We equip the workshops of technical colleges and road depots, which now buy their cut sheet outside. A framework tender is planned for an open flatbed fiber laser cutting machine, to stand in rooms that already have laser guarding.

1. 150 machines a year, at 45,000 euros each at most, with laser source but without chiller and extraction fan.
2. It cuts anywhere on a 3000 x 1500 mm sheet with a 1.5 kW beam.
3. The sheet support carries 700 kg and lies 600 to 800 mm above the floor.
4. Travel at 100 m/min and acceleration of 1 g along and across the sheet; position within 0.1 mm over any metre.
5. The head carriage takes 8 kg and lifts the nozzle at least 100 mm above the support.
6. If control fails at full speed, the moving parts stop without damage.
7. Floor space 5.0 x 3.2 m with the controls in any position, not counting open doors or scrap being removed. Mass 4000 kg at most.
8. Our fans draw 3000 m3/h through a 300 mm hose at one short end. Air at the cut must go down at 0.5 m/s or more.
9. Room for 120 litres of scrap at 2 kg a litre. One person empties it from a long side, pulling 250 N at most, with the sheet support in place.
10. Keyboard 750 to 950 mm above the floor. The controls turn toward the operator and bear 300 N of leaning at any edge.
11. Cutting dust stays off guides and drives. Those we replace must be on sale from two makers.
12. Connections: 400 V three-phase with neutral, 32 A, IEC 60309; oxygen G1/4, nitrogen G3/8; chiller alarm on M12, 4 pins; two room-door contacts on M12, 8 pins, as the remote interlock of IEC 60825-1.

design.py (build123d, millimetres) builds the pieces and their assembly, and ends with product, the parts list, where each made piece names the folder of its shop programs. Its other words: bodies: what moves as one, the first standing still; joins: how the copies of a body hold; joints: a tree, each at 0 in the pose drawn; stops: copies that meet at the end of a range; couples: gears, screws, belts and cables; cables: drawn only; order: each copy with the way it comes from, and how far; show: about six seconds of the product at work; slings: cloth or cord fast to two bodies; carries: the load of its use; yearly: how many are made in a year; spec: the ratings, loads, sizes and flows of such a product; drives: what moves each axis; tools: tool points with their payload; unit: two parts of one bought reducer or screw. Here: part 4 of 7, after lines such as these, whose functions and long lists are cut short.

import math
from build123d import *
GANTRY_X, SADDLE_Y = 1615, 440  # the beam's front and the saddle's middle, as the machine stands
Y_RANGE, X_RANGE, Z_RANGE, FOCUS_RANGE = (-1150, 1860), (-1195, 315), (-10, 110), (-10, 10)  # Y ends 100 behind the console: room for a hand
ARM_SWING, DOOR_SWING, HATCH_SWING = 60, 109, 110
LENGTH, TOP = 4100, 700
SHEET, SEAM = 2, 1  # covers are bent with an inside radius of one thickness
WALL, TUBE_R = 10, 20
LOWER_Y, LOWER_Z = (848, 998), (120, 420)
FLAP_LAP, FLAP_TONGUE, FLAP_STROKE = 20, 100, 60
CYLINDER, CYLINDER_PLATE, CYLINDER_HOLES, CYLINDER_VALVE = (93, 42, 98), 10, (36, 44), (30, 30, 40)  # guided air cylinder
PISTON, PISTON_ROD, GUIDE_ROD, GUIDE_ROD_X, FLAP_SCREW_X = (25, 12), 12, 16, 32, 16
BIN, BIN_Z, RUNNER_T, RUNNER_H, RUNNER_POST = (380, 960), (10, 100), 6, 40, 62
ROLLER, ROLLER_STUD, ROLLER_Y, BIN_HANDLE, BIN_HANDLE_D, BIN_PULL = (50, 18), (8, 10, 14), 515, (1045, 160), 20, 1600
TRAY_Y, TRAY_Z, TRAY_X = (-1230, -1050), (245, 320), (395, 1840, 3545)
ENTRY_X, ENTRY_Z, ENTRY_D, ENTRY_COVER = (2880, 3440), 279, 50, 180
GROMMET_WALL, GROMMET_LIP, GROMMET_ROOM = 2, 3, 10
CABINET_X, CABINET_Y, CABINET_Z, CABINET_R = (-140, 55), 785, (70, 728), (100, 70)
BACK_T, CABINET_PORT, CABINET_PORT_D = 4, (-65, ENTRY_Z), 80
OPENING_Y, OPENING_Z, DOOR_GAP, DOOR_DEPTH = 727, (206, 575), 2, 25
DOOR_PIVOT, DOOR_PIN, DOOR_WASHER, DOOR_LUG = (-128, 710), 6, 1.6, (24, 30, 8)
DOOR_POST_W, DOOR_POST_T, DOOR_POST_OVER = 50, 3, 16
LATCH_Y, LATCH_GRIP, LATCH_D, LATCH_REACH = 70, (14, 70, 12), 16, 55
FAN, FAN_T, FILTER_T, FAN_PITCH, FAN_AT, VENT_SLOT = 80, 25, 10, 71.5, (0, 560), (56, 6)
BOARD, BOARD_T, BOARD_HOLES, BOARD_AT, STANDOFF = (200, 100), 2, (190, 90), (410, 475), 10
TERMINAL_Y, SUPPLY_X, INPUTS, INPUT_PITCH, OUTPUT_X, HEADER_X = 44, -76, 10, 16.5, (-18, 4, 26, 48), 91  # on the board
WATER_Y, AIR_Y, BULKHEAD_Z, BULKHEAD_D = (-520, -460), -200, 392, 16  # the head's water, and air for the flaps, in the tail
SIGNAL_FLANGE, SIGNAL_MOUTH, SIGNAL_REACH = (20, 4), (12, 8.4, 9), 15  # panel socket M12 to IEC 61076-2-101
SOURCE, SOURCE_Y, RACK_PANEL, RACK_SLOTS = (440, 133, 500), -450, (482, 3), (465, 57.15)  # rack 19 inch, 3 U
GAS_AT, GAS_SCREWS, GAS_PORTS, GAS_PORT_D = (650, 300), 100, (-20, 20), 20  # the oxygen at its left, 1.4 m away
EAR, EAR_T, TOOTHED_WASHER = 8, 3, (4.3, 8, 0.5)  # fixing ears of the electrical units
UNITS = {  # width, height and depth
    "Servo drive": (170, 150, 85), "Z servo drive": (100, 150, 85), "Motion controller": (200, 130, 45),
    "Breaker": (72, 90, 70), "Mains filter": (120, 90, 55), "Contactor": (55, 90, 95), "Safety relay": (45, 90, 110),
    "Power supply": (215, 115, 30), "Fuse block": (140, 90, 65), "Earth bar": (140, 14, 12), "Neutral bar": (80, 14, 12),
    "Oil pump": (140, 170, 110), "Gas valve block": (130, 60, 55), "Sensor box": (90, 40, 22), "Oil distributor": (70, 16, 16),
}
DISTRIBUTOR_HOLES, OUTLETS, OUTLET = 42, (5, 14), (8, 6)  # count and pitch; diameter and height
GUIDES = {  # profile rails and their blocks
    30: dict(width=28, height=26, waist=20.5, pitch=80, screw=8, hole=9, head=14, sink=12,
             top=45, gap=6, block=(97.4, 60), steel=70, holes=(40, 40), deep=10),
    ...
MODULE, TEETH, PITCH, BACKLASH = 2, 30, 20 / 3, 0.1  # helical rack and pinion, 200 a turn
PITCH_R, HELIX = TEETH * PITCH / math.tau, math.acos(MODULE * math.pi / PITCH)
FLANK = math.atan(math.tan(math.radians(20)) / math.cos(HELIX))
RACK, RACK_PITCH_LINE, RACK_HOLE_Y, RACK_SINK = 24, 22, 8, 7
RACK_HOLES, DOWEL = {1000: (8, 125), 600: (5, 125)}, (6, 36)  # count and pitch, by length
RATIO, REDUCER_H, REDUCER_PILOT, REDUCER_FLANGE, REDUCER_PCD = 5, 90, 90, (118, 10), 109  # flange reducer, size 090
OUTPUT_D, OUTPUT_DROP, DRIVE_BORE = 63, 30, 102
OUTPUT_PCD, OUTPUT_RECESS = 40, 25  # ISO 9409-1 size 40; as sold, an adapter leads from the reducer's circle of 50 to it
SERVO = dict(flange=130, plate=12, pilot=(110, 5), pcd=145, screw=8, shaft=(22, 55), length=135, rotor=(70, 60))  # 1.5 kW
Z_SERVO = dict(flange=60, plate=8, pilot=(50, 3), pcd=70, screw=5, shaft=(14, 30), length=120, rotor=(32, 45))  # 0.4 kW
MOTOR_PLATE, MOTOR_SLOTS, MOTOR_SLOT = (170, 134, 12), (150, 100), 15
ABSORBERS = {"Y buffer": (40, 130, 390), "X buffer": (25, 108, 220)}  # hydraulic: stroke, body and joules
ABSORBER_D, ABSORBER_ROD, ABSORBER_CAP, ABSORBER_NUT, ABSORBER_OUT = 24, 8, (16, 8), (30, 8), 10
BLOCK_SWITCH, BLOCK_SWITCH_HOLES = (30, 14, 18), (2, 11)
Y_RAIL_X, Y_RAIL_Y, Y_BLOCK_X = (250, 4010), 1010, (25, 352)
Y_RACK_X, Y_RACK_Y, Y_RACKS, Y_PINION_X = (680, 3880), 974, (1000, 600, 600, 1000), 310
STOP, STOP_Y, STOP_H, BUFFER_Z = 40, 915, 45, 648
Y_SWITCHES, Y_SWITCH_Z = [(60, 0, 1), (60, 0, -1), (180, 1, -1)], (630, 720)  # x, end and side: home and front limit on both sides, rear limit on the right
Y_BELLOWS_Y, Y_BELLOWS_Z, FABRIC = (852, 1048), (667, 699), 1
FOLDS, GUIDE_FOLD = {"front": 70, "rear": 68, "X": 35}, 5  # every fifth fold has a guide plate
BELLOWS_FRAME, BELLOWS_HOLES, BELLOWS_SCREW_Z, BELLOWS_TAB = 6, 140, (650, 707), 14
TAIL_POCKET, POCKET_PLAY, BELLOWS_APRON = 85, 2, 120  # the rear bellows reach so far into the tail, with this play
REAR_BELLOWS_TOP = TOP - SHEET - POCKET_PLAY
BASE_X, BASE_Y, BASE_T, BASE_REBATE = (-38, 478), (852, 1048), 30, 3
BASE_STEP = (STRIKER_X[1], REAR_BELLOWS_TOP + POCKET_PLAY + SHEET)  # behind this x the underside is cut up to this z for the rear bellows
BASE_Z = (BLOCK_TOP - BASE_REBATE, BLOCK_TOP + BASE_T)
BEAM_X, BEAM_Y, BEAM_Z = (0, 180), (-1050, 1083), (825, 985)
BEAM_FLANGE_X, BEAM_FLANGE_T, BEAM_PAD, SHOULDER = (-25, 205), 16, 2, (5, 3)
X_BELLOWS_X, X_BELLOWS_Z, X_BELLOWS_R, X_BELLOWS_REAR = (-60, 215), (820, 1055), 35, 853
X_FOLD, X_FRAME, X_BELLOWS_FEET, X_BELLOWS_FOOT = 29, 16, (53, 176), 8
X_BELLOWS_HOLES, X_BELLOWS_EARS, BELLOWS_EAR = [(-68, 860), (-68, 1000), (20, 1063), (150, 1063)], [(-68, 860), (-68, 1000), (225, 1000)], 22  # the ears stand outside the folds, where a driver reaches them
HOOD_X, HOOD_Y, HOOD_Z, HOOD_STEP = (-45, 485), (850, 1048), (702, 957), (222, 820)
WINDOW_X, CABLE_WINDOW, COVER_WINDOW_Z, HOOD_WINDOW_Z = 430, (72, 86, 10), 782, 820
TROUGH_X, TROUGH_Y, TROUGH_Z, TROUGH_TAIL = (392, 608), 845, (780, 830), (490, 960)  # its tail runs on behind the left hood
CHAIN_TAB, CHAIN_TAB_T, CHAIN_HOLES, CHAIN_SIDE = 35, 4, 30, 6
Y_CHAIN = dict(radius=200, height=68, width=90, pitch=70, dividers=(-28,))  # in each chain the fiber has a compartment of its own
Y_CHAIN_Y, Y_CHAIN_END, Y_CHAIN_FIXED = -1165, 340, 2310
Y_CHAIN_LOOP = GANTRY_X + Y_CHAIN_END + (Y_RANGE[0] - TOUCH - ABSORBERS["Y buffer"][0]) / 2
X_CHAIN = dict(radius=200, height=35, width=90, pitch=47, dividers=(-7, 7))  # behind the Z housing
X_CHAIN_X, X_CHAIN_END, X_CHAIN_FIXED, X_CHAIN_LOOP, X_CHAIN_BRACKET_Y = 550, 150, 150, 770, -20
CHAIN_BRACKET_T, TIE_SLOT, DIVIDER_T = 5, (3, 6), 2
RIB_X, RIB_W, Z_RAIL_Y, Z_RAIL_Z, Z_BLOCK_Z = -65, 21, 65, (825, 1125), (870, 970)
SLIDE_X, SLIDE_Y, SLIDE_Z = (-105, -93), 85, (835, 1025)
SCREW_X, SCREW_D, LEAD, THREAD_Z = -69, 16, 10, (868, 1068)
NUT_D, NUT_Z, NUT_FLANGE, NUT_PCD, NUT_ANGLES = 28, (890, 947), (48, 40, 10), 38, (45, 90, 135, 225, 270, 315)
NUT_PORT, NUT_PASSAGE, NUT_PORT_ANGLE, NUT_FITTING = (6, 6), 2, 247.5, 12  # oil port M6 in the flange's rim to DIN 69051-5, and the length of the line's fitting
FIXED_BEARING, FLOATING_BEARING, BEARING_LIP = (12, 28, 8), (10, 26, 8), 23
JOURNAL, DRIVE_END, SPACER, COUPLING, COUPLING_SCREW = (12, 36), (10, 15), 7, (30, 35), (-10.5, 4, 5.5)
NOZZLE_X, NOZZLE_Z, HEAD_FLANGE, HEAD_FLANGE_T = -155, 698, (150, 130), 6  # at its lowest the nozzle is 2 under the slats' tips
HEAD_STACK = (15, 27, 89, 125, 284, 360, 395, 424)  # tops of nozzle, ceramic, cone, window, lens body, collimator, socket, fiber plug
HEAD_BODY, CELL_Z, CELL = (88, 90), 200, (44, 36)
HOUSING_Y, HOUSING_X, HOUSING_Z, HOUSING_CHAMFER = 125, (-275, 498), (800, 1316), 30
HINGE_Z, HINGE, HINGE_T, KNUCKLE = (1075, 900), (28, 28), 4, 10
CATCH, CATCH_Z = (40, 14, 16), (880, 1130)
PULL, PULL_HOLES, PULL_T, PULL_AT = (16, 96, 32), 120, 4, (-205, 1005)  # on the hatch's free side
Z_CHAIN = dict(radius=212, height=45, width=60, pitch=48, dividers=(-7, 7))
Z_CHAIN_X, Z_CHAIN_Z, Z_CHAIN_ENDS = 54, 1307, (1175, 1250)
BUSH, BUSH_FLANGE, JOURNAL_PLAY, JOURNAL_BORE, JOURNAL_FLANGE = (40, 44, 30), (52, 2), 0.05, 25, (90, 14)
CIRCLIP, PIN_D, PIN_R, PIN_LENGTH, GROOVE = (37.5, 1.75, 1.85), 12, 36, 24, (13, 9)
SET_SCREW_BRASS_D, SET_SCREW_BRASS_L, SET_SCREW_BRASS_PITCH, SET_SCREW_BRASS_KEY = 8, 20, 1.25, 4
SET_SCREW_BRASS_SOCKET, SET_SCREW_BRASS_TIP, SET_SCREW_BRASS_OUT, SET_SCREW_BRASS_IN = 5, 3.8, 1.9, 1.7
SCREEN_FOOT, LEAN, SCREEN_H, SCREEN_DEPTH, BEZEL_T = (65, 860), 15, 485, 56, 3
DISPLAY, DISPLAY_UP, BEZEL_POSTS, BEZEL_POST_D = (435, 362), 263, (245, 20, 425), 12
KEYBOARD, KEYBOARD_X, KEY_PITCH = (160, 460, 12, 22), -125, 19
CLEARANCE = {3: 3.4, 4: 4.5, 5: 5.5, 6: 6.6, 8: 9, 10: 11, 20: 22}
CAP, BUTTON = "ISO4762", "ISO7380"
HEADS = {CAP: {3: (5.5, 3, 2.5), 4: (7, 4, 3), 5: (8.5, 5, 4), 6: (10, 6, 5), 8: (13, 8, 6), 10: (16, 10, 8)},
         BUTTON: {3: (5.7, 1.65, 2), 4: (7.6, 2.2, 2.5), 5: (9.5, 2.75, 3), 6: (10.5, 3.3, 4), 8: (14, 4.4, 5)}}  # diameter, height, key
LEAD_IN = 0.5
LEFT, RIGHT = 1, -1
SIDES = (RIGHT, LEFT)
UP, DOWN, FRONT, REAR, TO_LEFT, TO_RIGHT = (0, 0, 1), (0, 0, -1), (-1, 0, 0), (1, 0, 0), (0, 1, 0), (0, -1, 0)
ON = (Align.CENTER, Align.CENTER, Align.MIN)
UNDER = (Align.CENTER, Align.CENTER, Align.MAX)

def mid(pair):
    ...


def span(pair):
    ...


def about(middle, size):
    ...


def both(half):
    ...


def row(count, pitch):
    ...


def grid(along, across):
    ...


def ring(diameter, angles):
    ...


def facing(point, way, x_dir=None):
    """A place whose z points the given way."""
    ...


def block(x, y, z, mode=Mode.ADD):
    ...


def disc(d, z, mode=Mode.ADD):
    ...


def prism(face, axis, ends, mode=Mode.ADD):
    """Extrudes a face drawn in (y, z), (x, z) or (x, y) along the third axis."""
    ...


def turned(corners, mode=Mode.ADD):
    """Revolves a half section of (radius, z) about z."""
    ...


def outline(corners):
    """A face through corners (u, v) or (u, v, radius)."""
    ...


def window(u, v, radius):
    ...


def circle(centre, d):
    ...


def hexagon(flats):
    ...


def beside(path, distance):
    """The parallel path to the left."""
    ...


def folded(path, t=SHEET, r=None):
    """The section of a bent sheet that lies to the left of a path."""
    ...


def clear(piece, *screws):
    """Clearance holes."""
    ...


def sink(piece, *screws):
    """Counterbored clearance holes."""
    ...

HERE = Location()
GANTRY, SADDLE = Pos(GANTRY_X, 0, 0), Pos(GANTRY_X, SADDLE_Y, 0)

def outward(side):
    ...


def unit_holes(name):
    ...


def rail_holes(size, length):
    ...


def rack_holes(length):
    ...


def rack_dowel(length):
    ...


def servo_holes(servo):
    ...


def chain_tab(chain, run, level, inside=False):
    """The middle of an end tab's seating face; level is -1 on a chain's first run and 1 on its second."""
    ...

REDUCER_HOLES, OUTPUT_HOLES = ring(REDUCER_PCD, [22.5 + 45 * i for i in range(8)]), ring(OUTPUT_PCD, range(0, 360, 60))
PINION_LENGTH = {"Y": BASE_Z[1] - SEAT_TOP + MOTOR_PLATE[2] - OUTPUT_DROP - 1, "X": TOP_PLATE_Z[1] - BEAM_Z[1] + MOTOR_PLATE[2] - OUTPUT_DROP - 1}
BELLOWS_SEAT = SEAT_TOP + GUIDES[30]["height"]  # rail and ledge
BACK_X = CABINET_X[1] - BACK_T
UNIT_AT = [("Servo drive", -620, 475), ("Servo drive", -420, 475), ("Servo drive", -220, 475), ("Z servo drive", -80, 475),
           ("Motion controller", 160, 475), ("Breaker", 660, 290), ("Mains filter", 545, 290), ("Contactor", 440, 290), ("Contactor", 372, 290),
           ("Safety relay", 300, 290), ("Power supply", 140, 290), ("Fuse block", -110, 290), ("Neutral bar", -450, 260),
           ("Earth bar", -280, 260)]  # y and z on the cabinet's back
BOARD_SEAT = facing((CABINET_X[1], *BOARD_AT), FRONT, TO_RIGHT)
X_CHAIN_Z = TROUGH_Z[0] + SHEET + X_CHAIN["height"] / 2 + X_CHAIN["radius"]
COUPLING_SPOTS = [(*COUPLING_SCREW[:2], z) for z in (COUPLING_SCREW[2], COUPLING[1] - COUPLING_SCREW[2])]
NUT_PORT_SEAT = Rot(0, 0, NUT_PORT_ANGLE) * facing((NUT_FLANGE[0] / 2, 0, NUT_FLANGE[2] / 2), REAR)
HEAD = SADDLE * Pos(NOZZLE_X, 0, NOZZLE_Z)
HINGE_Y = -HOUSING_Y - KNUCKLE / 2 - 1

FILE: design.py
def make_grommet(opening, wall=SHEET):
    """Rubber round the edge of a hole (diameter) or a window (width, height, radius) in a wall under z = 0."""
    def edge(grow):
        if len(opening) == 1:
            return circle((0, 0), opening[0] + 2 * grow)
        return window(about(0, opening[0] + 2 * grow), about(0, opening[1] + 2 * grow), opening[2] + grow)

    with BuildPart() as grommet:
        for z, grow in (((0, GROMMET_WALL), GROMMET_LIP), ((-wall, 0), 0), ((-wall - GROMMET_WALL, -wall), GROMMET_LIP)):
            prism(edge(grow) - edge(-GROMMET_WALL), "z", z)
    return grommet.part


def make_spring_pin(d, length):
    with BuildPart() as pin:  # ISO 8752
        r, wall = d / 2, d / 5
        turned([(r - wall, 0), (r - wall / 2, 0), (r, wall), (r, length - wall), (r - wall / 2, length), (r - wall, length)])
        block(about(0, 1.2), (-r, 0), (0, length), Mode.SUBTRACT)
    return pin.part


def make_levelling_bolt():
    with BuildPart() as bolt:
        prism(hexagon(30), "z", (0, 12.5))
        disc(20, (-60, 0))
    return bolt.part


def make_door_pin():
    with BuildPart() as pin:  # ISO 7379
        turned([(0, -9.5), (2.5, -9.5), (2.5, 0), (DOOR_PIN / 2, 0), (DOOR_PIN / 2, 10), (5, 10), (5, 14.5), (0, 14.5)])
        prism(hexagon(3), "z", (12, 14.5), Mode.SUBTRACT)
    return pin.part


def make_set_screw_brass_screw():
    up = (Align.CENTER, Align.CENTER, Align.MIN)
    with BuildPart() as screw:
        with Locations((0, 0, SET_SCREW_BRASS_OUT)):
            Cylinder(SET_SCREW_BRASS_D / 2, SET_SCREW_BRASS_L - SET_SCREW_BRASS_OUT, align=up)
        chamfer(screw.edges().filter_by(GeomType.CIRCLE), 0.6 * SET_SCREW_BRASS_PITCH)
        with Locations((0, 0, SET_SCREW_BRASS_OUT)):
            Cylinder(SET_SCREW_BRASS_TIP / 2, SET_SCREW_BRASS_IN, align=up, mode=Mode.SUBTRACT)
        with BuildSketch(Plane.XY.offset(SET_SCREW_BRASS_L)):
            RegularPolygon(SET_SCREW_BRASS_KEY / 2, 6, major_radius=False)
        extrude(amount=-SET_SCREW_BRASS_SOCKET, mode=Mode.SUBTRACT)
    return screw.part


def make_set_screw_brass_tip():
    with BuildPart() as tip:
        Cylinder(SET_SCREW_BRASS_TIP / 2, SET_SCREW_BRASS_OUT + SET_SCREW_BRASS_IN, align=(Align.CENTER, Align.CENTER, Align.MIN))
        chamfer(tip.edges().sort_by(Axis.Z)[0], 0.08 * SET_SCREW_BRASS_TIP)
    return tip.part


def make_dowel(d, length):
    with BuildPart() as pin:
        Cylinder(d / 2, length, align=ON)
        chamfer(pin.edges().filter_by(GeomType.CIRCLE), min(0.8, d / 10))
    return pin.part


def make_circlip():
    with BuildPart() as clip:
        with BuildSketch():
            Circle(CIRCLIP[0] / 2 + 4.4)
            Circle(CIRCLIP[0] / 2, mode=Mode.SUBTRACT)
            Rectangle(CIRCLIP[0], 4, align=(Align.MIN, Align.CENTER), mode=Mode.SUBTRACT)
        extrude(amount=CIRCLIP[1])
    return clip.part


def make_pivot_bush():
    with BuildPart() as bush:
        disc(BUSH[1], (BUSH_FLANGE[1] - BUSH[2], 0))
        disc(BUSH_FLANGE[0], (0, BUSH_FLANGE[1]))
        Hole(BUSH[0] / 2)
    return bush.part


def make_buffer(d, height, stud, length):
    with BuildPart() as buffer:
        Cylinder(d / 2, height, align=ON)
        Cylinder(stud / 2, length, align=UNDER)
    return buffer.part


def make_absorber(name):
    stroke, body, _ = ABSORBERS[name]
    with BuildPart() as absorber_part:
        disc(ABSORBER_D, (-body, 0))
        disc(ABSORBER_ROD, (0, stroke))
        disc(ABSORBER_CAP[0], (stroke, stroke + ABSORBER_CAP[1]))
        chamfer(absorber_part.edges().group_by(Axis.Z)[0], 1)
    return absorber_part.part


def make_roller_stud():
    screw, journal, collar = (d / 2 for d in ROLLER_STUD)
    with BuildPart() as stud:
        end = ROLLER[1] + 2.4
        turned([(0, -RUNNER_T), (screw, -RUNNER_T), (screw, 0), (collar, 0), (collar, 2), (journal, 2), (journal, end), (collar, end), (collar, end + 3), (0, end + 3)])
        prism(hexagon(5), "z", (end - 2, end + 3), Mode.SUBTRACT)
    return stud.part


def make_roller():
    with BuildPart() as wheel:
        disc(ROLLER[0], (2.2, 2.2 + ROLLER[1]))
        fillet(wheel.edges().filter_by(GeomType.CIRCLE), 2)
        Hole(ROLLER_STUD[1] / 2 + 0.03)
    return wheel.part


# ================================================================ bought: guides and drives
def rail_section(size, play=0):
    g = GUIDES[size]
    w, n, h = g["width"] / 2 + play, g["waist"] / 2 + play, g["height"]
    half = [(w, 0), (w, 0.45 * h), (n, 0.58 * h), (n, 0.68 * h), (w, 0.8 * h), (w, 0.95 * h + play), (w - 0.05 * h, h + play)]
    return outline(half + [(-y, z) for y, z in half[::-1]])


def make_rail(size, length):
    g = GUIDES[size]
    with BuildPart() as rail:
        prism(rail_section(size), "x", about(0, length))
        with Locations(*[(x, 0, g["height"]) for x in rail_holes(size, length)]):
            CounterBoreHole(g["hole"] / 2, g["head"] / 2, g["sink"], g["height"])
    return rail.part


def make_guide_block(size):
    g = GUIDES[size]
    (length, width), z = g["block"], (g["gap"], g["top"])
    with BuildPart() as carriage:
        block(about(0, g["steel"]), about(0, width), z)
        block(about(0, length), about(0, width - 1), (z[0], z[1] - 1))  # end caps with wipers
        prism(rail_section(size, 0.05), "x", about(0, length), Mode.SUBTRACT)
        with Locations((0, 0, g["top"])), GridLocations(*g["holes"], 2, 2):
            Cylinder(g["screw"] / 2, g["deep"], align=UNDER, mode=Mode.SUBTRACT)
    return carriage.part


def make_rack(length):
    half, lean, root = PITCH / 4 - BACKLASH / 2, math.tan(HELIX), RACK_PITCH_LINE - 1.25 * MODULE
    foot, tip = half + 1.25 * MODULE * math.tan(FLANK), half - MODULE * math.tan(FLANK)
    teeth = [(k * PITCH - lean * RACK / 2 + dx, y) for k in range(round(length / PITCH) + 2, -3, -1)
             for dx, y in ((foot, root), (tip, RACK), (-tip, RACK), (-foot, root))]
    with BuildPart() as rack:
        extrude(outline([(teeth[-1][0], 0), (teeth[0][0], 0), *teeth]), amount=RACK / math.cos(HELIX), dir=(lean, 0, 1))
        block((0, length), (0, RACK), (0, RACK), Mode.INTERSECT)
        with Locations(*[(x, y, RACK) for x, y in rack_holes(length)]):
            CounterBoreHole(7 / 2, 11 / 2, RACK_SINK, RACK)
        with Locations(rack_dowel(length)):  # reamed with the seat
            Hole(DOWEL[0] / 2)
    return rack.part


def make_pinion(axis):
    length, width, base = PINION_LENGTH[axis], RACK - 1, PITCH_R * math.cos(FLANK)
    twist = math.tan(HELIX) / PITCH_R

    def flank(tooth, side, r):
        pressure = math.acos(min(1, base / r))
        half = (PITCH / 4 - BACKLASH / 2) / PITCH_R + math.tan(FLANK) - FLANK - math.tan(pressure) + pressure
        angle = tooth * math.tau / TEETH - math.pi / 2 - (RACK / 2 - 1) * twist + side * half
        return (r * math.cos(angle), r * math.sin(angle))

    radii = (PITCH_R - 1.25 * MODULE, PITCH_R, PITCH_R + MODULE)
    with BuildSketch(Plane.XY.offset(-length)) as gear:
        with BuildLine():
            for tooth in range(TEETH):
                for side in (-1, 1):
                    ThreePointArc(*[flank(tooth, side, r) for r in radii])
                Line(flank(tooth, -1, radii[2]), flank(tooth, 1, radii[2]))
                Line(flank(tooth, 1, radii[0]), flank(tooth + 1, -1, radii[0]))
        make_face()
    with BuildPart() as pinion:
        add(Solid.extrude_linear_with_rotation(gear.face().moved(Pos(0, 0, -length)), (0, 0, -length), (0, 0, width), math.degrees(width * twist)))
        disc(OUTPUT_D - 7, (width - length, -7))
        disc(OUTPUT_D, (-7, 0))
        disc(OUTPUT_RECESS - 0.04, (0, 3))  # spigot
        sink(f"{axis} pinion", f"{axis} pinion screw")
    return pinion.part


def make_reducer():
    with BuildPart() as housing:
        side, (pilot, deep) = SERVO["flange"], SERVO["pilot"]
        disc(REDUCER_PILOT - 0.04, (-20, 0))
        disc(REDUCER_FLANGE[0], (0, REDUCER_FLANGE[1]))
        disc(95, (0, 55))
        prism(window(about(0, side), about(0, side), WALL), "z", (55, REDUCER_H))
        for d, z in ((OUTPUT_D + 0.1, (-20, 0)), (75.1, (-15.05, 15.05)), (44.1, (0, REDUCER_H)), (54.1, (37.95, 46.05)), (pilot, (REDUCER_H - deep - 1, REDUCER_H))):
            disc(d, z, Mode.SUBTRACT)
        with Locations(*REDUCER_HOLES):
            Cylinder(5 / 2, REDUCER_FLANGE[1], align=ON, mode=Mode.SUBTRACT)
        with Locations(*[(x, y, REDUCER_H) for x, y in servo_holes(SERVO)]):
            Cylinder(8 / 2, 16, align=UNDER, mode=Mode.SUBTRACT)
    return housing.part


def make_reducer_output():
    with BuildPart() as carrier:
        disc(OUTPUT_D, (-OUTPUT_DROP, 0))
        disc(75, (-15, 15))
        disc(16.2, (0, 15), Mode.SUBTRACT)
        disc(OUTPUT_RECESS, (-OUTPUT_DROP, 4 - OUTPUT_DROP), Mode.SUBTRACT)
        with Locations(*[(x, y, -OUTPUT_DROP) for x, y in OUTPUT_HOLES]):
            Cylinder(6 / 2, 12, align=ON, mode=Mode.SUBTRACT)
    return carrier.part


def shaft_key(d, z, mode=Mode.ADD):
    block((0, 0.62 * d), about(0, round(d / 3)), z, mode)


def make_reducer_input():
    with BuildPart() as hub:
        disc(16, (1, 16))  # sun wheel
        disc(44, (16, 82))
        disc(54, (38, 46))
        seat = (REDUCER_H - SERVO["shaft"][1] - 1, 82)
        disc(SERVO["shaft"][0], seat, Mode.SUBTRACT)
        shaft_key(SERVO["shaft"][0], seat, Mode.SUBTRACT)
    return hub.part


def make_servo(servo):
    side, length, (shaft, _), (drum, stack) = servo["flange"], servo["length"], servo["shaft"], servo["rotor"]
    waist = servo["pcd"] - HEADS[CAP][servo["screw"]][0] - 2
    with BuildPart() as motor:
        prism(window(about(0, side), about(0, side), side / 12), "z", (0, servo["plate"]))
        with BuildSketch():
            Rectangle(side, side)
            Rectangle(waist, waist, rotation=45, mode=Mode.INTERSECT)
        extrude(amount=length - 22)
        disc(0.8 * side, (0, length))  # encoder
        disc(servo["pilot"][0] - 0.04, (-servo["pilot"][1], 0))
        for z in servo_plugs(servo):  # power and encoder sockets with their plugs
            prism(circle((0, z), 20), "x", (0, side / 2 + 18))
        disc(shaft + 0.06, (-WALL, length - 15), Mode.SUBTRACT)
        disc(drum + 1, (19.95, 20.05 + stack), Mode.SUBTRACT)
        with Locations(*servo_holes(servo)):
            Hole(CLEARANCE[servo["screw"]] / 2)
    return motor.part


def servo_plugs(servo):
    return (servo["length"] - 45, servo["length"] - 11)


def make_servo_rotor(servo):
    (shaft, reach), (drum, stack) = servo["shaft"], servo["rotor"]
    with BuildPart() as rotor:
        disc(shaft, (-reach, servo["length"] - 16))
        disc(drum, (20, 20 + stack))
        shaft_key(shaft, (2 - reach, -0.6 * reach))
    return rotor.part


def make_ball_screw():
    with BuildPart() as screw:
        top = span(THREAD_Z)
        disc(SCREW_D, (0, top))
        disc(FLOATING_BEARING[0], (-11, 0))
        disc(JOURNAL[0], (top, top + JOURNAL[1]))
        disc(DRIVE_END[0], (top, top + JOURNAL[1] + DRIVE_END[1]))
    return screw.part


def make_ball_nut():
    with BuildPart() as nut:
        with BuildSketch():
            Circle(NUT_FLANGE[0] / 2)
            Rectangle(NUT_FLANGE[1], NUT_FLANGE[0], mode=Mode.INTERSECT)
            with Locations(*ring(NUT_PCD, NUT_ANGLES)):
                Circle(CLEARANCE[5] / 2, mode=Mode.SUBTRACT)
        extrude(amount=NUT_FLANGE[2])
        disc(NUT_D - 0.02, (0, span(NUT_Z)))
        Hole(SCREW_D / 2 + 0.1)
        with Locations(NUT_PORT_SEAT):
            Cylinder(NUT_PORT[0] / 2, NUT_PORT[1], align=UNDER, mode=Mode.SUBTRACT)
            Cylinder(NUT_PASSAGE / 2, NUT_FLANGE[0] / 2, align=UNDER, mode=Mode.SUBTRACT)
    return nut.part


def make_bearing_ring(size, outer):
    d, big, width = size
    mean, middle = (d + big) / 4, width / 2
    with BuildPart() as race:
        if outer:
            turned([(big / 2, 0), (big / 2, width), (mean + 1, width), (mean + 1, middle + 1.02), (mean + 2.02, middle), (mean + 1, middle - 1.02), (mean + 1, 0)])
        else:  # with the balls
            turned([(d / 2, 0), (mean - 1.5, 0), (mean - 1.5, middle - 3.5), (mean + 2, middle), (mean - 1.5, middle + 3.5), (mean - 1.5, width), (d / 2, width)])
    return race.part


def make_coupling():
    with BuildPart() as coupling:
        d, length = COUPLING
        Cylinder(d / 2, length, align=ON)
        for z in about(length / 2, 5):  # the spider between the hubs
            turned([(d / 2 - 2, z - 0.5), (d / 2, z - 0.5), (d / 2, z + 0.5), (d / 2 - 2, z + 0.5)], Mode.SUBTRACT)
        disc(DRIVE_END[0], (0, DRIVE_END[1]), Mode.SUBTRACT)
        disc(Z_SERVO["shaft"][0], (length - 15, length), Mode.SUBTRACT)
        shaft_key(Z_SERVO["shaft"][0], (length - 15, length), Mode.SUBTRACT)
        for z in ((0, 11), (length - 11, length)):  # slits of the clamping hubs
            block((-d / 2, 0), about(0, 1), z, Mode.SUBTRACT)
        for x, y, z in COUPLING_SPOTS:
            for size, ends in ((3, (-d, 0)), (CLEARANCE[3], (0, y)), (6, (y, d))):
                prism(circle((x, z), size), "y", ends, Mode.SUBTRACT)
    return coupling.part


CYLINDER_Z = (-CYLINDER_PLATE - 2 - CYLINDER[2], -CYLINDER_PLATE - 2)
PISTON_Z = (CYLINDER_Z[0] + 10, CYLINDER_Z[0] + 10 + PISTON[1])


def make_flap_cylinder():
    with BuildPart() as body:
        block(about(0, CYLINDER[0]), about(0, CYLINDER[1]), CYLINDER_Z)
        block(about(0, CYLINDER_VALVE[0]), about(0, CYLINDER_VALVE[1]), (CYLINDER_Z[0] - CYLINDER_VALVE[2], CYLINDER_Z[0]))
        disc(PISTON[0] + 0.06, (PISTON_Z[0], PISTON_Z[1] + FLAP_STROKE), Mode.SUBTRACT)
        disc(PISTON_ROD + 0.06, (PISTON_Z[1], 0), Mode.SUBTRACT)
        with Locations(*[(x, 0) for x in both(GUIDE_ROD_X)]):
            disc(GUIDE_ROD + 0.06, CYLINDER_Z, Mode.SUBTRACT)
        for x, z in grid(*CYLINDER_HOLES):
            prism(circle((x, mid(CYLINDER_Z) + z), CLEARANCE[4]), "y", about(0, CYLINDER[1]), Mode.SUBTRACT)
    return body.part


def make_flap_piston():
    with BuildPart() as piston:
        block(about(0, CYLINDER[0] - 2), about(0, CYLINDER[1] - 4), (-CYLINDER_PLATE, 0))
        disc(PISTON_ROD, (PISTON_Z[0], 0))
        disc(PISTON[0], PISTON_Z)
        with Locations(*[(x, 0) for x in both(GUIDE_ROD_X)]):
            disc(GUIDE_ROD, (CYLINDER_Z[0], 0))
        with Locations(*[(x, 0) for x in both(FLAP_SCREW_X)]):
            Cylinder(5 / 2, CYLINDER_PLATE, align=UNDER, mode=Mode.SUBTRACT)
    return piston.part


def make_y_switch():
    with BuildPart() as switch:
        disc(12, (0, span(Y_SWITCH_Z)))
    return switch.part


def make_block_switch():
    with BuildPart() as switch:
        Box(*BLOCK_SWITCH, align=ON)
        with Locations(*[(x, 0) for x in BLOCK_SWITCH_HOLES]):
            Hole(CLEARANCE[3] / 2)
    return switch.part


# ================================================================ bought: bellows and chains
def y_folds(x, high, folds):
    y, step = about(0, span(Y_BELLOWS_Y)), span(x) / (2 * folds)
    pleats = [(x[0] + i * step, Y_BELLOWS_Z[0] + FABRIC if i % 2 else high) for i in range(2 * folds + 1)]
    prism(outline(pleats + [(at, z - FABRIC) for at, z in pleats[::-1]]), "y", y)
    with Locations(*[(at, 0, BELLOWS_SEAT) for at, _ in pleats[2 * GUIDE_FOLD:-1:2 * GUIDE_FOLD]]):  # guide plates slide on rail and ledge
        Box(FABRIC / 2, span(y), high - FABRIC / 2 - BELLOWS_SEAT, align=ON)


def y_bellows_tabs(x, z, screw_z):
    for across in about(0, BELLOWS_HOLES):
        block(x, about(across, BELLOWS_TAB), z)
        prism(circle((across, screw_z), CLEARANCE[4]), "x", x, Mode.SUBTRACT)


def make_front_y_bellows():
    length, y, (low, high) = GANTRY_X + BASE_X[0], about(0, span(Y_BELLOWS_Y)), Y_BELLOWS_Z
    with BuildPart() as bellows:
        y_folds((BELLOWS_FRAME, length - SHEET), high, FOLDS["front"])
        block((0, BELLOWS_FRAME), y, Y_BELLOWS_Z)
        block((length - SHEET, length), y, Y_BELLOWS_Z)
        y_bellows_tabs((0, BELLOWS_FRAME), (BELLOWS_SCREW_Z[0] - EAR, low), BELLOWS_SCREW_Z[0])
        y_bellows_tabs((length - SHEET, length), (high, BASE_Z[1]), BELLOWS_SCREW_Z[1])
    return bellows.part


def make_rear_y_bellows():
    length, y = LENGTH - GANTRY_X - BASE_X[1], about(0, span(Y_BELLOWS_Y))
    fixed, moving, floor = -TAIL_POCKET, LENGTH - GANTRY_X - BASE_STEP[0] - SEAM, (BELLOWS_SEAT - SHEET, BELLOWS_SEAT)
    with BuildPart() as bellows:  # its end frames are cranked: the closed folds lie partly in the tail and partly under the base
        y_folds((fixed + SHEET, moving - SHEET), REAR_BELLOWS_TOP, FOLDS["rear"])
        block((fixed, fixed + SHEET), y, (BELLOWS_SEAT, REAR_BELLOWS_TOP))
        block((fixed, 0), y, floor)
        block((0, BELLOWS_FRAME), about(0, BELLOWS_HOLES + BELLOWS_TAB), floor)
        block((0, LENGTH - Y_RAIL_X[1] - SEAM), about(0, BELLOWS_APRON), floor)  # takes the guide plates over from the rail
        block((moving - SHEET, moving), y, (Y_BELLOWS_Z[0], BASE_STEP[1]))
        block((length - SHEET, moving), y, (BASE_STEP[1] - SHEET, BASE_STEP[1]))
        y_bellows_tabs((0, BELLOWS_FRAME), (BELLOWS_SCREW_Z[0] - EAR, BELLOWS_SEAT), BELLOWS_SCREW_Z[0])
        y_bellows_tabs((length - SHEET, length), (BASE_STEP[1], BASE_Z[1]), BELLOWS_SCREW_Z[1])
    return bellows.part


def x_bellows_frames(side):
    length = BEAM_Y[side > 0] - SADDLE_Y - side * HOUSING_Y
    return (0, side * BELLOWS_FRAME), (length, length - side * BELLOWS_FRAME)


def make_x_bellows(side):
    (front, rear), (low, high), (first, last), folds = X_BELLOWS_X, X_BELLOWS_Z, x_bellows_frames(side), FOLDS["X"]
    arch = [(rear, X_BELLOWS_REAR), (rear, high, X_BELLOWS_R), (front, high, X_BELLOWS_R), (front, low)]
    pleats, step = (folded(arch, FABRIC), folded(beside(arch, X_FOLD), FABRIC)), (last[1] - first[1]) / (2 * folds)
    with BuildPart() as bellows:
        loft([Plane.XZ.offset(-first[1] - i * step) * pleats[i % 2] for i in range(2 * folds + 1)], ruled=True)
        with Locations(*[(0, first[1] + (2 * fold + 1) * step, BEAM_Z[1] - BEAM_PAD) for fold in range(GUIDE_FOLD // 2, folds, GUIDE_FOLD)]):
            with Locations(*[(x, 0) for x in X_BELLOWS_FEET]):  # the feet of the guide plates slide on the beam
                Box(X_BELLOWS_FOOT, FABRIC / 2, high - X_FOLD - FABRIC / 4 - BEAM_Z[1] + BEAM_PAD, align=ON)
        for frame, ears in ((first, X_BELLOWS_HOLES), (last, X_BELLOWS_EARS)):
            prism(folded(arch, X_FRAME) + [window(about(x, BELLOWS_EAR), about(z, BELLOWS_EAR), 1) - circle((x, z), CLEARANCE[4]) for x, z in ears], "y", frame)
    return bellows.part

def make_chain(chain, runs, inside=False):
    """A cable chain about the middle of its bend: two runs along x, each with an end tab."""
    radius, height, width, pitch = chain["radius"], chain["height"], chain["width"], chain["pitch"]
    turns = round(math.pi * radius / pitch)
    links = [Location((-radius * math.sin(a), 0, radius * math.cos(a)), (0, -math.degrees(a), 0)) for a in (math.pi * i / turns for i in range(turns + 1))]
    links += [Location((x, 0, level * radius), (0, 90 - 90 * level, 0)) for run, level in zip(runs, (-1, 1)) for x in range(pitch, int(run - pitch / 4), pitch)]
    with BuildSketch() as band:
        with BuildLine():
            for r in about(radius, height):
                Line((runs[0], -r), (0, -r))
                CenterArc((0, 0), r, 90, 180)
                Line((0, r), (runs[1], r))
            for run, level in zip(runs, (-1, 1)):
                Line(*[(run, level * r) for r in about(radius, height)])
        make_face()
    with BuildPart() as links_part:
        for side in SIDES:
            prism(band.sketch, "y", (side * width / 2, side * (width / 2 - CHAIN_SIDE)))
        with Locations(*links):
            with Locations(*[(0, 0, z) for z in both(height / 2 - 2.5)]):  # cross bars
                Box(0.45 * pitch, width - CHAIN_SIDE, 3)
            with Locations(*[(0, y, 0) for y in chain["dividers"]]):
                Box(0.3 * pitch, DIVIDER_T, height - 5)
            with Locations(*[facing((0, side * width / 2, 0), outward(side)) for side in SIDES]):  # hinge pins
                Cylinder(height / 5, 1, align=UNDER, mode=Mode.SUBTRACT)
        for run, level in zip(runs, (-1, 1)):
            (x, z), way = chain_tab(chain, run, level, inside), level if inside else -level
            block((run - CHAIN_SIDE, run + CHAIN_TAB), about(0, width), (z, z + way * CHAIN_TAB_T))
            with Locations(*[(x, y, z) for y in about(0, CHAIN_HOLES)]):
                Cylinder(CLEARANCE[5] / 2, 2 * CHAIN_TAB_T, mode=Mode.SUBTRACT)
            with Locations((run + CHAIN_TAB - TIE_SLOT[1], 0, z)), GridLocations(0, 10, 1, width // 10 - 1):  # every lead is tied here
                Box(TIE_SLOT[1], TIE_SLOT[0], 2 * CHAIN_TAB_T, mode=Mode.SUBTRACT)
    return links_part.part


# ================================================================ bought: cutting head, about the nozzle's tip
def make_cutting_head():
    _, ceramic, cone, drawer, body, collimator, socket, _ = HEAD_STACK
    (deep, wide), rear = HEAD_BODY, SLIDE_X[0] - NOZZLE_X
    with BuildPart() as head:
        turned([(0, ceramic), (16, ceramic), (16, ceramic + 9), (21, ceramic + 12), (35, cone - 14), (35, cone), (0, cone)])  # sensor cone
        prism(window(about(0, 72), about(0, 72), 6), "z", (cone, drawer))
        block((-42, 0), about(0, 48), (cone + 8, drawer - 8))  # drawer of the protective window
        prism(window(about(0, deep), about(0, wide), 8), "z", (drawer, body))
        turned([(0, body), (28, body), (28, collimator), (22, collimator), (22, socket), (0, socket)])
        block((rear - HEAD_FLANGE_T, rear), about(0, HEAD_FLANGE[0]), about(mid(Z_BLOCK_Z) - NOZZLE_Z, HEAD_FLANGE[1]))
        for x, y in HEAD_PORTS:  # focus motor, water in and out, gas
            with Locations((x, y, body)):
                Cylinder(6, 14, align=ON)
        turned([(0, ceramic), (5, ceramic), (15, cone), (15, collimator), (12, collimator), (12, socket), (0, socket)], Mode.SUBTRACT)  # the beam's way
        disc(CELL[0] + 0.1, about(CELL_Z, CELL[1] + span(FOCUS_RANGE) + 2), Mode.SUBTRACT)
        clear("Cutting head", "Head screw")
    return head.part


HEAD_PORTS = grid(56, 62)


def make_lens_cell():
    with BuildPart() as cell:
        disc(CELL[0], about(CELL_Z, CELL[1]))
        disc(30, about(CELL_Z, CELL[1]), Mode.SUBTRACT)
    return cell.part


def make_lens(z, thick):
    with BuildPart() as lens:
        disc(30, about(z, thick))
    return lens.part


def make_ceramic_ring():
    with BuildPart() as insulator:
        low, high = HEAD_STACK[:2]
        turned([(5.5, low), (12, low), (12, high - 4), (14, high - 4), (14, high), (5.5, high)])
    return insulator.part


def make_lock_ring():
    with BuildPart() as collar:
        z = HEAD_STACK[1]
        turned([(12.2, z - 7), (17, z - 7), (19, z - 5), (19, z + 8), (16, z + 8), (16, z - 4), (12.2, z - 4)])
    return collar.part


def make_nozzle():
    with BuildPart() as nozzle:
        z = HEAD_STACK[0]
        turned([(0.75, 0), (2.5, 0), (14, z - 5), (14, z), (5.5, z), (5.5, z + 5), (4, z + 5)])
    return nozzle.part


def make_height_preamplifier():
    with BuildPart() as box:
        block(about(0, 30), (HEAD_BODY[1] / 2, HEAD_BODY[1] / 2 + 22), about(CELL_Z, 70))
    return box.part


def make_fiber_plug():
    with BuildPart() as plug:  # QBH
        turned([(0, HEAD_STACK[5]), (12, HEAD_STACK[5]), (12, HEAD_STACK[7] - 12), (6, HEAD_STACK[7]), (0, HEAD_STACK[7])])
    return plug.part


# ================================================================ bought: electrics, fittings and console
def make_unit(name, terminals=0, fins=0):
    """A housed unit on its fixing ears, with rows of screw terminals and cooling fins."""
    width, height, depth = UNITS[name]
    with BuildPart() as case:
        Box(width, height, depth, align=ON)
        Box(width, height + 4 * EAR, EAR_T, align=ON)
        with Locations(*unit_holes(name)):
            Hole(CLEARANCE[4] / 2)
        if terminals:
            with Locations((0, 0, depth)), GridLocations((width - 8) / terminals, height - 12, terminals, 2 if height > 20 else 1):
                Cylinder(2.5, 4, align=UNDER, mode=Mode.SUBTRACT)
        if fins:
            with Locations((0, 0, depth)), GridLocations((width - 20) / fins, 0, fins, 1):
                Box(4, 0.6 * height, 8, align=UNDER, mode=Mode.SUBTRACT)
    return case.part


def make_gas_valve_block():
    width, height, depth = UNITS["Gas valve block"]
    with BuildPart() as valves:
        Box(width, height, depth, align=ON)
        for x in row(3, 42):  # oxygen solenoid, proportional valve, nitrogen solenoid
            prism(circle((x, depth / 2), 32), "y", (0, height / 2 + 34))
        for x, d in zip(both(42), (13, 16.5)):  # inlets that no hose fits both of: oxygen G1/4, nitrogen G3/8
            prism(circle((x, depth / 2), d) - circle((x, depth / 2), 8), "y", (-height / 2 - 18, -height / 2))
        with Locations(*[(x, 0) for x in GAS_PORTS]):  # outlet and plug, through the tail
            Cylinder(GAS_PORT_D / 2, GAS_PORT_D, align=UNDER)
        with GridLocations(GAS_SCREWS, 0, 2, 1):
            Cylinder(5 / 2, 10, align=ON, mode=Mode.SUBTRACT)
    return valves.part


def make_laser_source():
    (width, height, depth), (panel, thick) = SOURCE, RACK_PANEL
    with BuildPart() as source:
        Box(width, height, depth, align=UNDER)
        Box(panel, height, thick, align=ON)
        for x in both(width / 2 - 15):  # handles
            prism(folded([(-45, thick), (-45, 40), (45, 40), (45, thick)], 8, 4), "x", about(x, 10))
        for x, d, reach in ((-140, 22, 16), (-100, 10, 5), (-80, 10, 5), (-60, 10, 5), (90, 20, 24), (140, 20, 24)):  # key, lamps, water in and out
            with Locations((x, 0, thick)):
                Cylinder(d / 2, reach, align=ON)
        with GridLocations(*RACK_SLOTS, 2, 2):
            Hole(CLEARANCE[6] / 2)
    return source.part


def make_oil_pump():
    width, height, depth = UNITS["Oil pump"]
    with BuildPart() as pump:
        add(make_unit("Oil pump"))
        prism(circle((-width / 4, depth * 2 / 3), 45), "y", (0, height / 2 + 16))  # filler cap
    return pump.part


def make_oil_distributor():
    length, width, depth = UNITS["Oil distributor"]
    with BuildPart() as bar:
        Box(length, width, depth, align=ON)
        for x in row(*OUTLETS):
            prism(circle((x, depth / 2), OUTLET[0]), "y", (0, width / 2 + OUTLET[1]))
        with GridLocations(DISTRIBUTOR_HOLES, 0, 2, 1):
            Hole(CLEARANCE[4] / 2)
    return bar.part


def make_fan():
    with BuildPart() as fan:
        with BuildSketch():
            RectangleRounded(FAN, FAN, 4)
            Circle(FAN / 2 - 2, mode=Mode.SUBTRACT)
            Circle(FAN / 5)
            with PolarLocations(0, 7):
                Rectangle(FAN / 2 - 1, 2, align=(Align.MIN, Align.CENTER))
            with GridLocations(FAN_PITCH, FAN_PITCH, 2, 2):
                Circle(CLEARANCE[4] / 2, mode=Mode.SUBTRACT)
        extrude(amount=FAN_T)
    return fan.part


def make_fan_filter():
    with BuildPart() as frame:
        with BuildSketch():
            RectangleRounded(FAN, FAN, 4)
            with GridLocations(0, 8, 1, 8):
                Rectangle(FAN - 12, 6, mode=Mode.SUBTRACT)
            with GridLocations(FAN_PITCH, FAN_PITCH, 2, 2):
                Circle(CLEARANCE[4] / 2, mode=Mode.SUBTRACT)
        extrude(amount=FILTER_T)
    return frame.part


def make_main_switch():
    with BuildPart() as switch:
        Box(58, 58, 50, align=UNDER)
        with GridLocations(48, 48, 2, 2):
            Cylinder(4 / 2, 12, align=UNDER, mode=Mode.SUBTRACT)
    return switch.part


def make_main_switch_knob():
    with BuildPart() as knob:
        prism(window(about(0, 64), about(0, 64), 4), "z", (0, 4))
        disc(40, (0, 14))
        prism(window(about(0, 44), about(0, 12), 5), "z", (0, 30))
        disc(10, (-SHEET, 0))
        clear("Main switch knob", "Main switch screw")
    return knob.part


def make_mains_inlet():
    with BuildPart() as inlet:  # IEC 60309, 32 A, 3P+N+E
        prism(window(about(0, 75), about(0, 75), 6), "z", (0, 5))
        disc(70, (0, 50))
        disc(54, (-30, 0))
        disc(64, (8, 50), Mode.SUBTRACT)
        with PolarLocations(15, 5):
            Cylinder(3, 44, align=ON)
        clear("Mains inlet", "Inlet screw")
    return inlet.part


def make_panel_part(thread, reach, head, bore_d=0):
    """A threaded body that goes through a panel; head is the half section of what stays outside."""
    with BuildPart() as part:
        turned([(bore_d / 2, -reach), (thread / 2, -reach), (thread / 2, 0), *head, (bore_d / 2, head[-1][1])])
    return part.part


def make_signal_socket():
    (flange, face), (mouth, insert, depth) = SIGNAL_FLANGE, SIGNAL_MOUTH
    return make_panel_part(BULKHEAD_D, SIGNAL_REACH, [(flange / 2, 0), (flange / 2, face), (mouth / 2, face), (mouth / 2, face - depth),
                                                      (insert / 2, face - depth), (insert / 2, face - LEAD_IN)])


def make_latch_barrel():
    return make_panel_part(LATCH_D, DOOR_DEPTH + DOOR_POST_T - 0.1, [(10, 0), (10, 2)], 10.1)


def make_latch_grip():
    with BuildPart() as grip:
        (width, height, thick), back = LATCH_GRIP, -DOOR_DEPTH - DOOR_POST_T
        prism(window(about(0, width), about(0, height), 4), "z", (2, 2 + thick))
        disc(10, (back, 2))
        block(about(0, 2), about(0, 7), (thick - 4, 2 + thick), Mode.SUBTRACT)  # keyway
        block(about(0, 7), about(0, 7), (back - 3, back))
        disc(4, (back - 3, back + 9), Mode.SUBTRACT)
    return grip.part


def make_latch_tongue():
    with BuildPart() as tongue:
        prism(window((-10, LATCH_REACH), about(0, 20), 6), "z", (-3, 0))
        chamfer(tongue.edges().group_by(Axis.Z)[-1], 1.5)  # rides up on the door post
        Box(7, 7, 3, align=UNDER, mode=Mode.SUBTRACT)
    return tongue.part


def hinge_leaf(way, knuckles):
    face = -HINGE_Y - HOUSING_Y
    with BuildPart() as leaf:
        block((way * (KNUCKLE / 2 + 0.5), way * HINGE[0]), (face - HINGE_T, face), about(0, HINGE[1]))
        for z in knuckles:
            disc(KNUCKLE, z)
            block((way * 2, way * KNUCKLE), (face - HINGE_T, face), z)
        for z in both(7):
            prism(circle((way * (HINGE[0] - 8), z), CLEARANCE[4]), "y", (0, face), Mode.SUBTRACT)
    return leaf.part


def make_fixed_hinge_leaf():
    knuckles, open_leaf = [(-HINGE[1] / 2, -7), (7, HINGE[1] / 2)], Rot(0, 0, HATCH_SWING)
    face = -HINGE_Y - HOUSING_Y - HINGE_T
    with BuildPart() as leaf:
        add(hinge_leaf(1, knuckles))
        disc(5, about(0, HINGE[1]))
        stop = [tuple((open_leaf * Pos(-r, face)).position)[:2] for r in (3, KNUCKLE)]
        for z in knuckles:  # the other leaf stops on these
            prism(outline([*stop, (KNUCKLE, face), (0, face)]), "z", z)
    return leaf.part


def make_moving_hinge_leaf():
    with BuildPart() as leaf:
        add(hinge_leaf(-1, [both(6.9)]))
        Hole(5.1 / 2)
    return leaf.part


def make_magnetic_catch():
    with BuildPart() as catch:
        Box(*CATCH, align=ON)
        with GridLocations(20, 0, 2, 1):
            Cylinder(4 / 2, 10, align=ON, mode=Mode.SUBTRACT)
    return catch.part


def make_hatch_pull():
    (width, grip, reach), foot = PULL, PULL_HOLES / 2 + EAR
    with BuildPart() as pull:
        prism(folded([(-foot, 0), (-grip / 2, 0), (-grip / 2, reach), (grip / 2, reach), (grip / 2, 0), (foot, 0)], PULL_T, SHEET), "x", about(0, width))
        clear("Hatch pull", "Pull screw")
    return pull.part


def make_panel_pc():
    with BuildPart() as computer:
        block(about(0, DISPLAY[0] + 34), about(0, DISPLAY[1] + 20), (-BEZEL_T - 12, -BEZEL_T))
        block(about(0, 320), about(0, 240), (SHEET - SCREEN_DEPTH, -BEZEL_T))
        with Locations((0, 0, SHEET - SCREEN_DEPTH)), GridLocations(100, 100, 2, 2):  # VESA 100
            Cylinder(4 / 2, 10, align=ON, mode=Mode.SUBTRACT)
    return computer.part


def make_display():
    with BuildPart() as glass:
        prism(window(about(0, DISPLAY[0] - SEAM), about(0, DISPLAY[1] - SEAM), SHEET), "z", (-BEZEL_T, 0))
    return glass.part


def make_keyboard():
    depth, width, front, back = KEYBOARD
    slope = math.degrees(math.atan2(back - front, depth))
    keys = [(line, column, 1) for line in range(1, 5) for column in range(15)] + [(5.4, column, 1) for column in (0, *range(2, 6), *range(6, 15))]
    keys += [(0, column, 1) for column in (0, 1, 2, 11, 12, 13, 14)] + [(0, 6.5, 8)]
    keys += [(line, column + 15.4, 1) for line in (0, 3, 4, 5.4) for column in range(3)] + [(1, 16.4, 1)]
    keys += [(line, column + 18.8, 1) for line in range(5) for column in range(4)]
    with BuildPart() as keyboard:
        prism(outline([(-depth / 2, 0), (depth / 2, 0), (depth / 2, back), (-depth / 2, front)]), "y", about(0, width))
        deck = Location((-depth / 2, width / 2, front), (0, -slope, 0))
        for wide in (1, 8):
            with Locations(*[deck * Pos(26 + line * KEY_PITCH, -23 - column * KEY_PITCH) for line, column, size in keys if size == wide]):
                Box(KEY_PITCH - 4, wide * KEY_PITCH - 4, 10)
    return keyboard.part


# ================================================================ cables and hoses
LANE, FIBER_BEND = 10, 120  # the fiber bears R100 at rest and R200 in motion, the gas hose R75
MOTOR_LEAD, ENCODER_LEAD, SIGNAL_LEAD, FIBER, WATER, GAS, OIL, EARTH, NEUTRAL, AIR = (
    "orange rubber", "green rubber", "black rubber", "yellow rubber", "blue rubber", "bright steel", "clear", "#8fb520 rubber", "#5aa0e0 rubber", "white rubber")
Y_LANES = {"fiber": (-34, 0), "gas": (-11, 0), "water 0": (-21, -8), "water 1": (-21, 0), "oil": (-21, 8)}  # across a chain, and outward from its pitch line
X_LANES = {"fiber": (0, 0), "gas": (-15, 6), "head": (-15, -6), "water 0": (12.5, 5), "water 1": (12.5, -5), "oil": (20, 0), "signal": (30, 0),
           "X 0": (-34, 5), "X 1": (-34, -5), "Z 0": (-25, 5), "Z 1": (-25, -5)}  # the first six keep their lanes in the Z chain


def via(body, point, way, frame=HERE):
    return [[body, [round(c, 1) for c in (frame * Pos(point)).position], [round(c, 2) for c in way]]]


def lay(corners, across=REAR, place_in_row=(0, 0), frame=HERE):
    """A cable's points along rounded corners (body, x, y, z, radius), in its lane of a bundle."""
    spots = [Vector(corner[1:4]) for corner in corners]
    ways = [(b - a).normalized() for a, b in zip(spots, spots[1:])]
    offset = Vector(across) * place_in_row[0] + ways[0].cross(Vector(across)) * place_in_row[1]
    points = via(corners[0][0], spots[0] + offset, ways[0], frame)
    for (body, *_, radius), spot, before, after in zip(corners[1:], spots[1:], ways, ways[1:]):
        turn, axis = before.get_angle(after), Axis((0, 0, 0), before.cross(after))
        inward = axis.direction.cross(before) * radius
        centre = spot - before * radius * math.tan(math.radians(turn / 2)) + inward
        for angle in (0, turn / 2, turn):
            point = via(body, centre + (offset - inward).rotate(axis, angle), before.rotate(axis, angle), frame)
            points += point * (math.dist(point[0][1], points[-1][1]) > 8)
        offset = offset.rotate(axis, turn)
    return points + via(corners[-1][0], spots[-1] + offset, ways[-1], frame)


def lane(index, columns, layers, pitch=LANE):
    return row(columns, pitch)[index // layers], row(layers, pitch)[index % layers]


def cable(d, finish, *legs):
    return {"d": d, "finish": finish, "through": sum(legs, [])}


def on_body(body, frame, *points):
    return sum((via(body, point, way, frame) for point, way in points), [])


def on_bed(*points):
    return on_body("bed", HERE, *points)


def on_gantry(*points):
    return on_body("gantry", GANTRY, *points)


def on_saddle(*points):
    return on_body("saddle", SADDLE, *points)


def through_y_chain(place_in_row, stays_in_hood):
    """From the tray through the chain and the right end cover, into the hood or out of it again."""
    radius, x, low = Y_CHAIN["radius"], GANTRY_X + WINDOW_X, TRAY_Z[0] + SHEET + Y_CHAIN["height"] / 2
    knee, end = (BEAM_Y[0] - 25, COVER_WINDOW_Z + 5), (10 - HOOD_Y[0], HOOD_WINDOW_Z + 2)
    if stays_in_hood:
        end = [a + (b - a) / 3 for a, b in zip(knee, end)]
    return lay([("bed", Y_CHAIN_FIXED + 2 * CHAIN_TAB, Y_CHAIN_Y, low), ("bed", Y_CHAIN_LOOP - radius, Y_CHAIN_Y, low, radius),
                ("gantry", Y_CHAIN_LOOP - radius, Y_CHAIN_Y, low + 2 * radius, radius), ("gantry", x, Y_CHAIN_Y, low + 2 * radius, WINDOW_X - Y_CHAIN_END),
                ("gantry", x, *knee, FIBER_BEND - 4), ("gantry", x, *end)], TO_LEFT, place_in_row)


def into_tube(z):
    return [("bed", CABINET_PORT[0], 45 - CABINET_Y, z), ("bed", CABINET_PORT[0], -mid(LOWER_Y), z, 45)]


def into_tray(corners, x, middle, bend, place_in_row, stays_in_hood):
    """A bundle leaves the tube at x, and turns forward so far beside the middle of the Y chain."""
    (across, out), y = place_in_row, Y_CHAIN_Y + middle
    return (lay(corners + [("bed", x, y, ENTRY_Z, bend), ("bed", x - 2 * bend, y, ENTRY_Z)], REAR, (middle - across, -out))
            + through_y_chain(place_in_row, stays_in_hood))


def from_cabinet(index, stays_in_hood=False, aside=0):
    across, out = lane(index, 4, 3)
    return into_tray(into_tube(ENTRY_Z) + [("bed", ENTRY_X[0], -mid(LOWER_Y), ENTRY_Z, 60)], ENTRY_X[0], 1.5 * LANE, 60, (1.5 * LANE + across + aside, out), stays_in_hood)


def from_rear_bay(name, stays_in_hood=False):
    return into_tray([("bed", ENTRY_X[1], 40 - LOWER_Y[0], ENTRY_Z)], ENTRY_X[1], Y_LANES["oil"][0], FIBER_BEND, Y_LANES[name], stays_in_hood)


def over_z_chain():
    radius, (front, rear) = Z_CHAIN["radius"], about(Z_CHAIN_X, 2 * Z_CHAIN["radius"])
    return [("saddle", rear, SADDLE_Y, Z_CHAIN_Z + radius, radius), ("slide", front, SADDLE_Y, Z_CHAIN_Z + radius, radius), ("slide", front, SADDLE_Y, Z_CHAIN_ENDS[0])]


def through_x_chain(name, to_head=False):
    """Along the trough, through the chain and into the housing's back; from there the head's leads rise into the Z chain."""
    radius, turn = X_CHAIN["radius"], X_CHAIN_END - LANE
    low, high = about(X_CHAIN_Z, 2 * radius)
    bend, foot = Vector(X_CHAIN_X, SADDLE_Y, high), Vector(Z_CHAIN_X + Z_CHAIN["radius"], SADDLE_Y, Z_CHAIN_Z - FIBER_BEND - 12)
    onward = [("saddle", *foot, FIBER_BEND), *over_z_chain()] if to_head else [("saddle", *(bend + (foot - bend) * 0.55))]
    return lay([("gantry", X_CHAIN_X, -400, low), ("gantry", X_CHAIN_X, X_CHAIN_LOOP + radius, low, radius), ("saddle", X_CHAIN_X, X_CHAIN_LOOP + radius, high, radius),
                ("saddle", *bend, turn), *onward], REAR, X_LANES[name], GANTRY)


def terminal(name, across, up, copy=0):
    """A point on the face of a unit in the cabinet."""
    y, z = [(y, z) for unit_name, y, z in UNIT_AT if unit_name == name][copy]
    return (BACK_X - UNITS[name][2], y + across, z + up)


def jumper(d, finish, start, end):
    chord = Vector(0, end[1] - start[1], end[2] - start[2])
    reach, way = min(40, chord.length / 2), chord.normalized()
    run = [Vector(-92, *start[1:]) + way * reach, Vector(-92, *end[1:]) - way * reach][:2 if chord.length > 90 else 1]
    return cable(d, finish, via("bed", start, FRONT), *[via("bed", point, way) for point in run], via("bed", end, REAR))


def leave(start, z):
    """From a terminal toward the port in the cabinet's right side."""
    return via("bed", start, FRONT) + via("bed", (-80, start[1] - 45, z), TO_RIGHT)


def on_board(x, y, height=9):
    return tuple((BOARD_SEAT * Pos(x, y, STANDOFF + BOARD_T + height)).position)


def board_input(number):
    return on_board(row(INPUTS, INPUT_PITCH)[number - 1], -TERMINAL_Y)


def board_output(number):
    return on_board(OUTPUT_X[number - 1], TERMINAL_Y)


def y_motor_plug(side, which):
    y, z = side * (Y_RACK_Y - RACK_PITCH_LINE - PITCH_R), BASE_Z[1] + MOTOR_PLATE[2] + REDUCER_H + servo_plugs(SERVO)[which]
    x = Y_PINION_X + SERVO["flange"] / 2 + 18
    return via("gantry", (x + 45 + 15 * which, y - 12, z - 45), UP, GANTRY) + via("gantry", (x, y, z), FRONT, GANTRY)


Y_SWITCH_WAY = 765  # the switches' leads run at this height


def to_y_switch(number):
    x, _, side = Y_SWITCHES[number - 1]
    return on_gantry(((BEAM_FLANGE_X[1], side * STOP_Y, Y_SWITCH_WAY), FRONT), ((x, side * STOP_Y, Y_SWITCH_Z[1]), DOWN))


def round_y_drive(side):
    return on_gantry(((412, side * 975, Y_SWITCH_WAY + 10), (-0.5, 0, -0.87) if side == RIGHT else TO_LEFT), ((330, side * 1010, Y_SWITCH_WAY), FRONT),
                     ((228, side * 965, Y_SWITCH_WAY), outward(-side)))


def along_trough(index):
    across, up = lane(index, 2, 2)
    low = TROUGH_Z[0] + 1.5 * LANE
    return on_gantry(*[((WINDOW_X + across, y, z + up), TO_LEFT) for y, z in ((-680, low), (680, low), (HOOD_Y[0] + 5, HOOD_WINDOW_Z))])


def head_port(index, direct=False):
    x, y = HEAD_PORTS[index]
    return (via("slide", (min(x, 0), 1.3 * y, HEAD_STACK[-1] - 20), DOWN, HEAD) * (not direct) + via("slide", (x, y, HEAD_STACK[4] + 14), DOWN, HEAD))
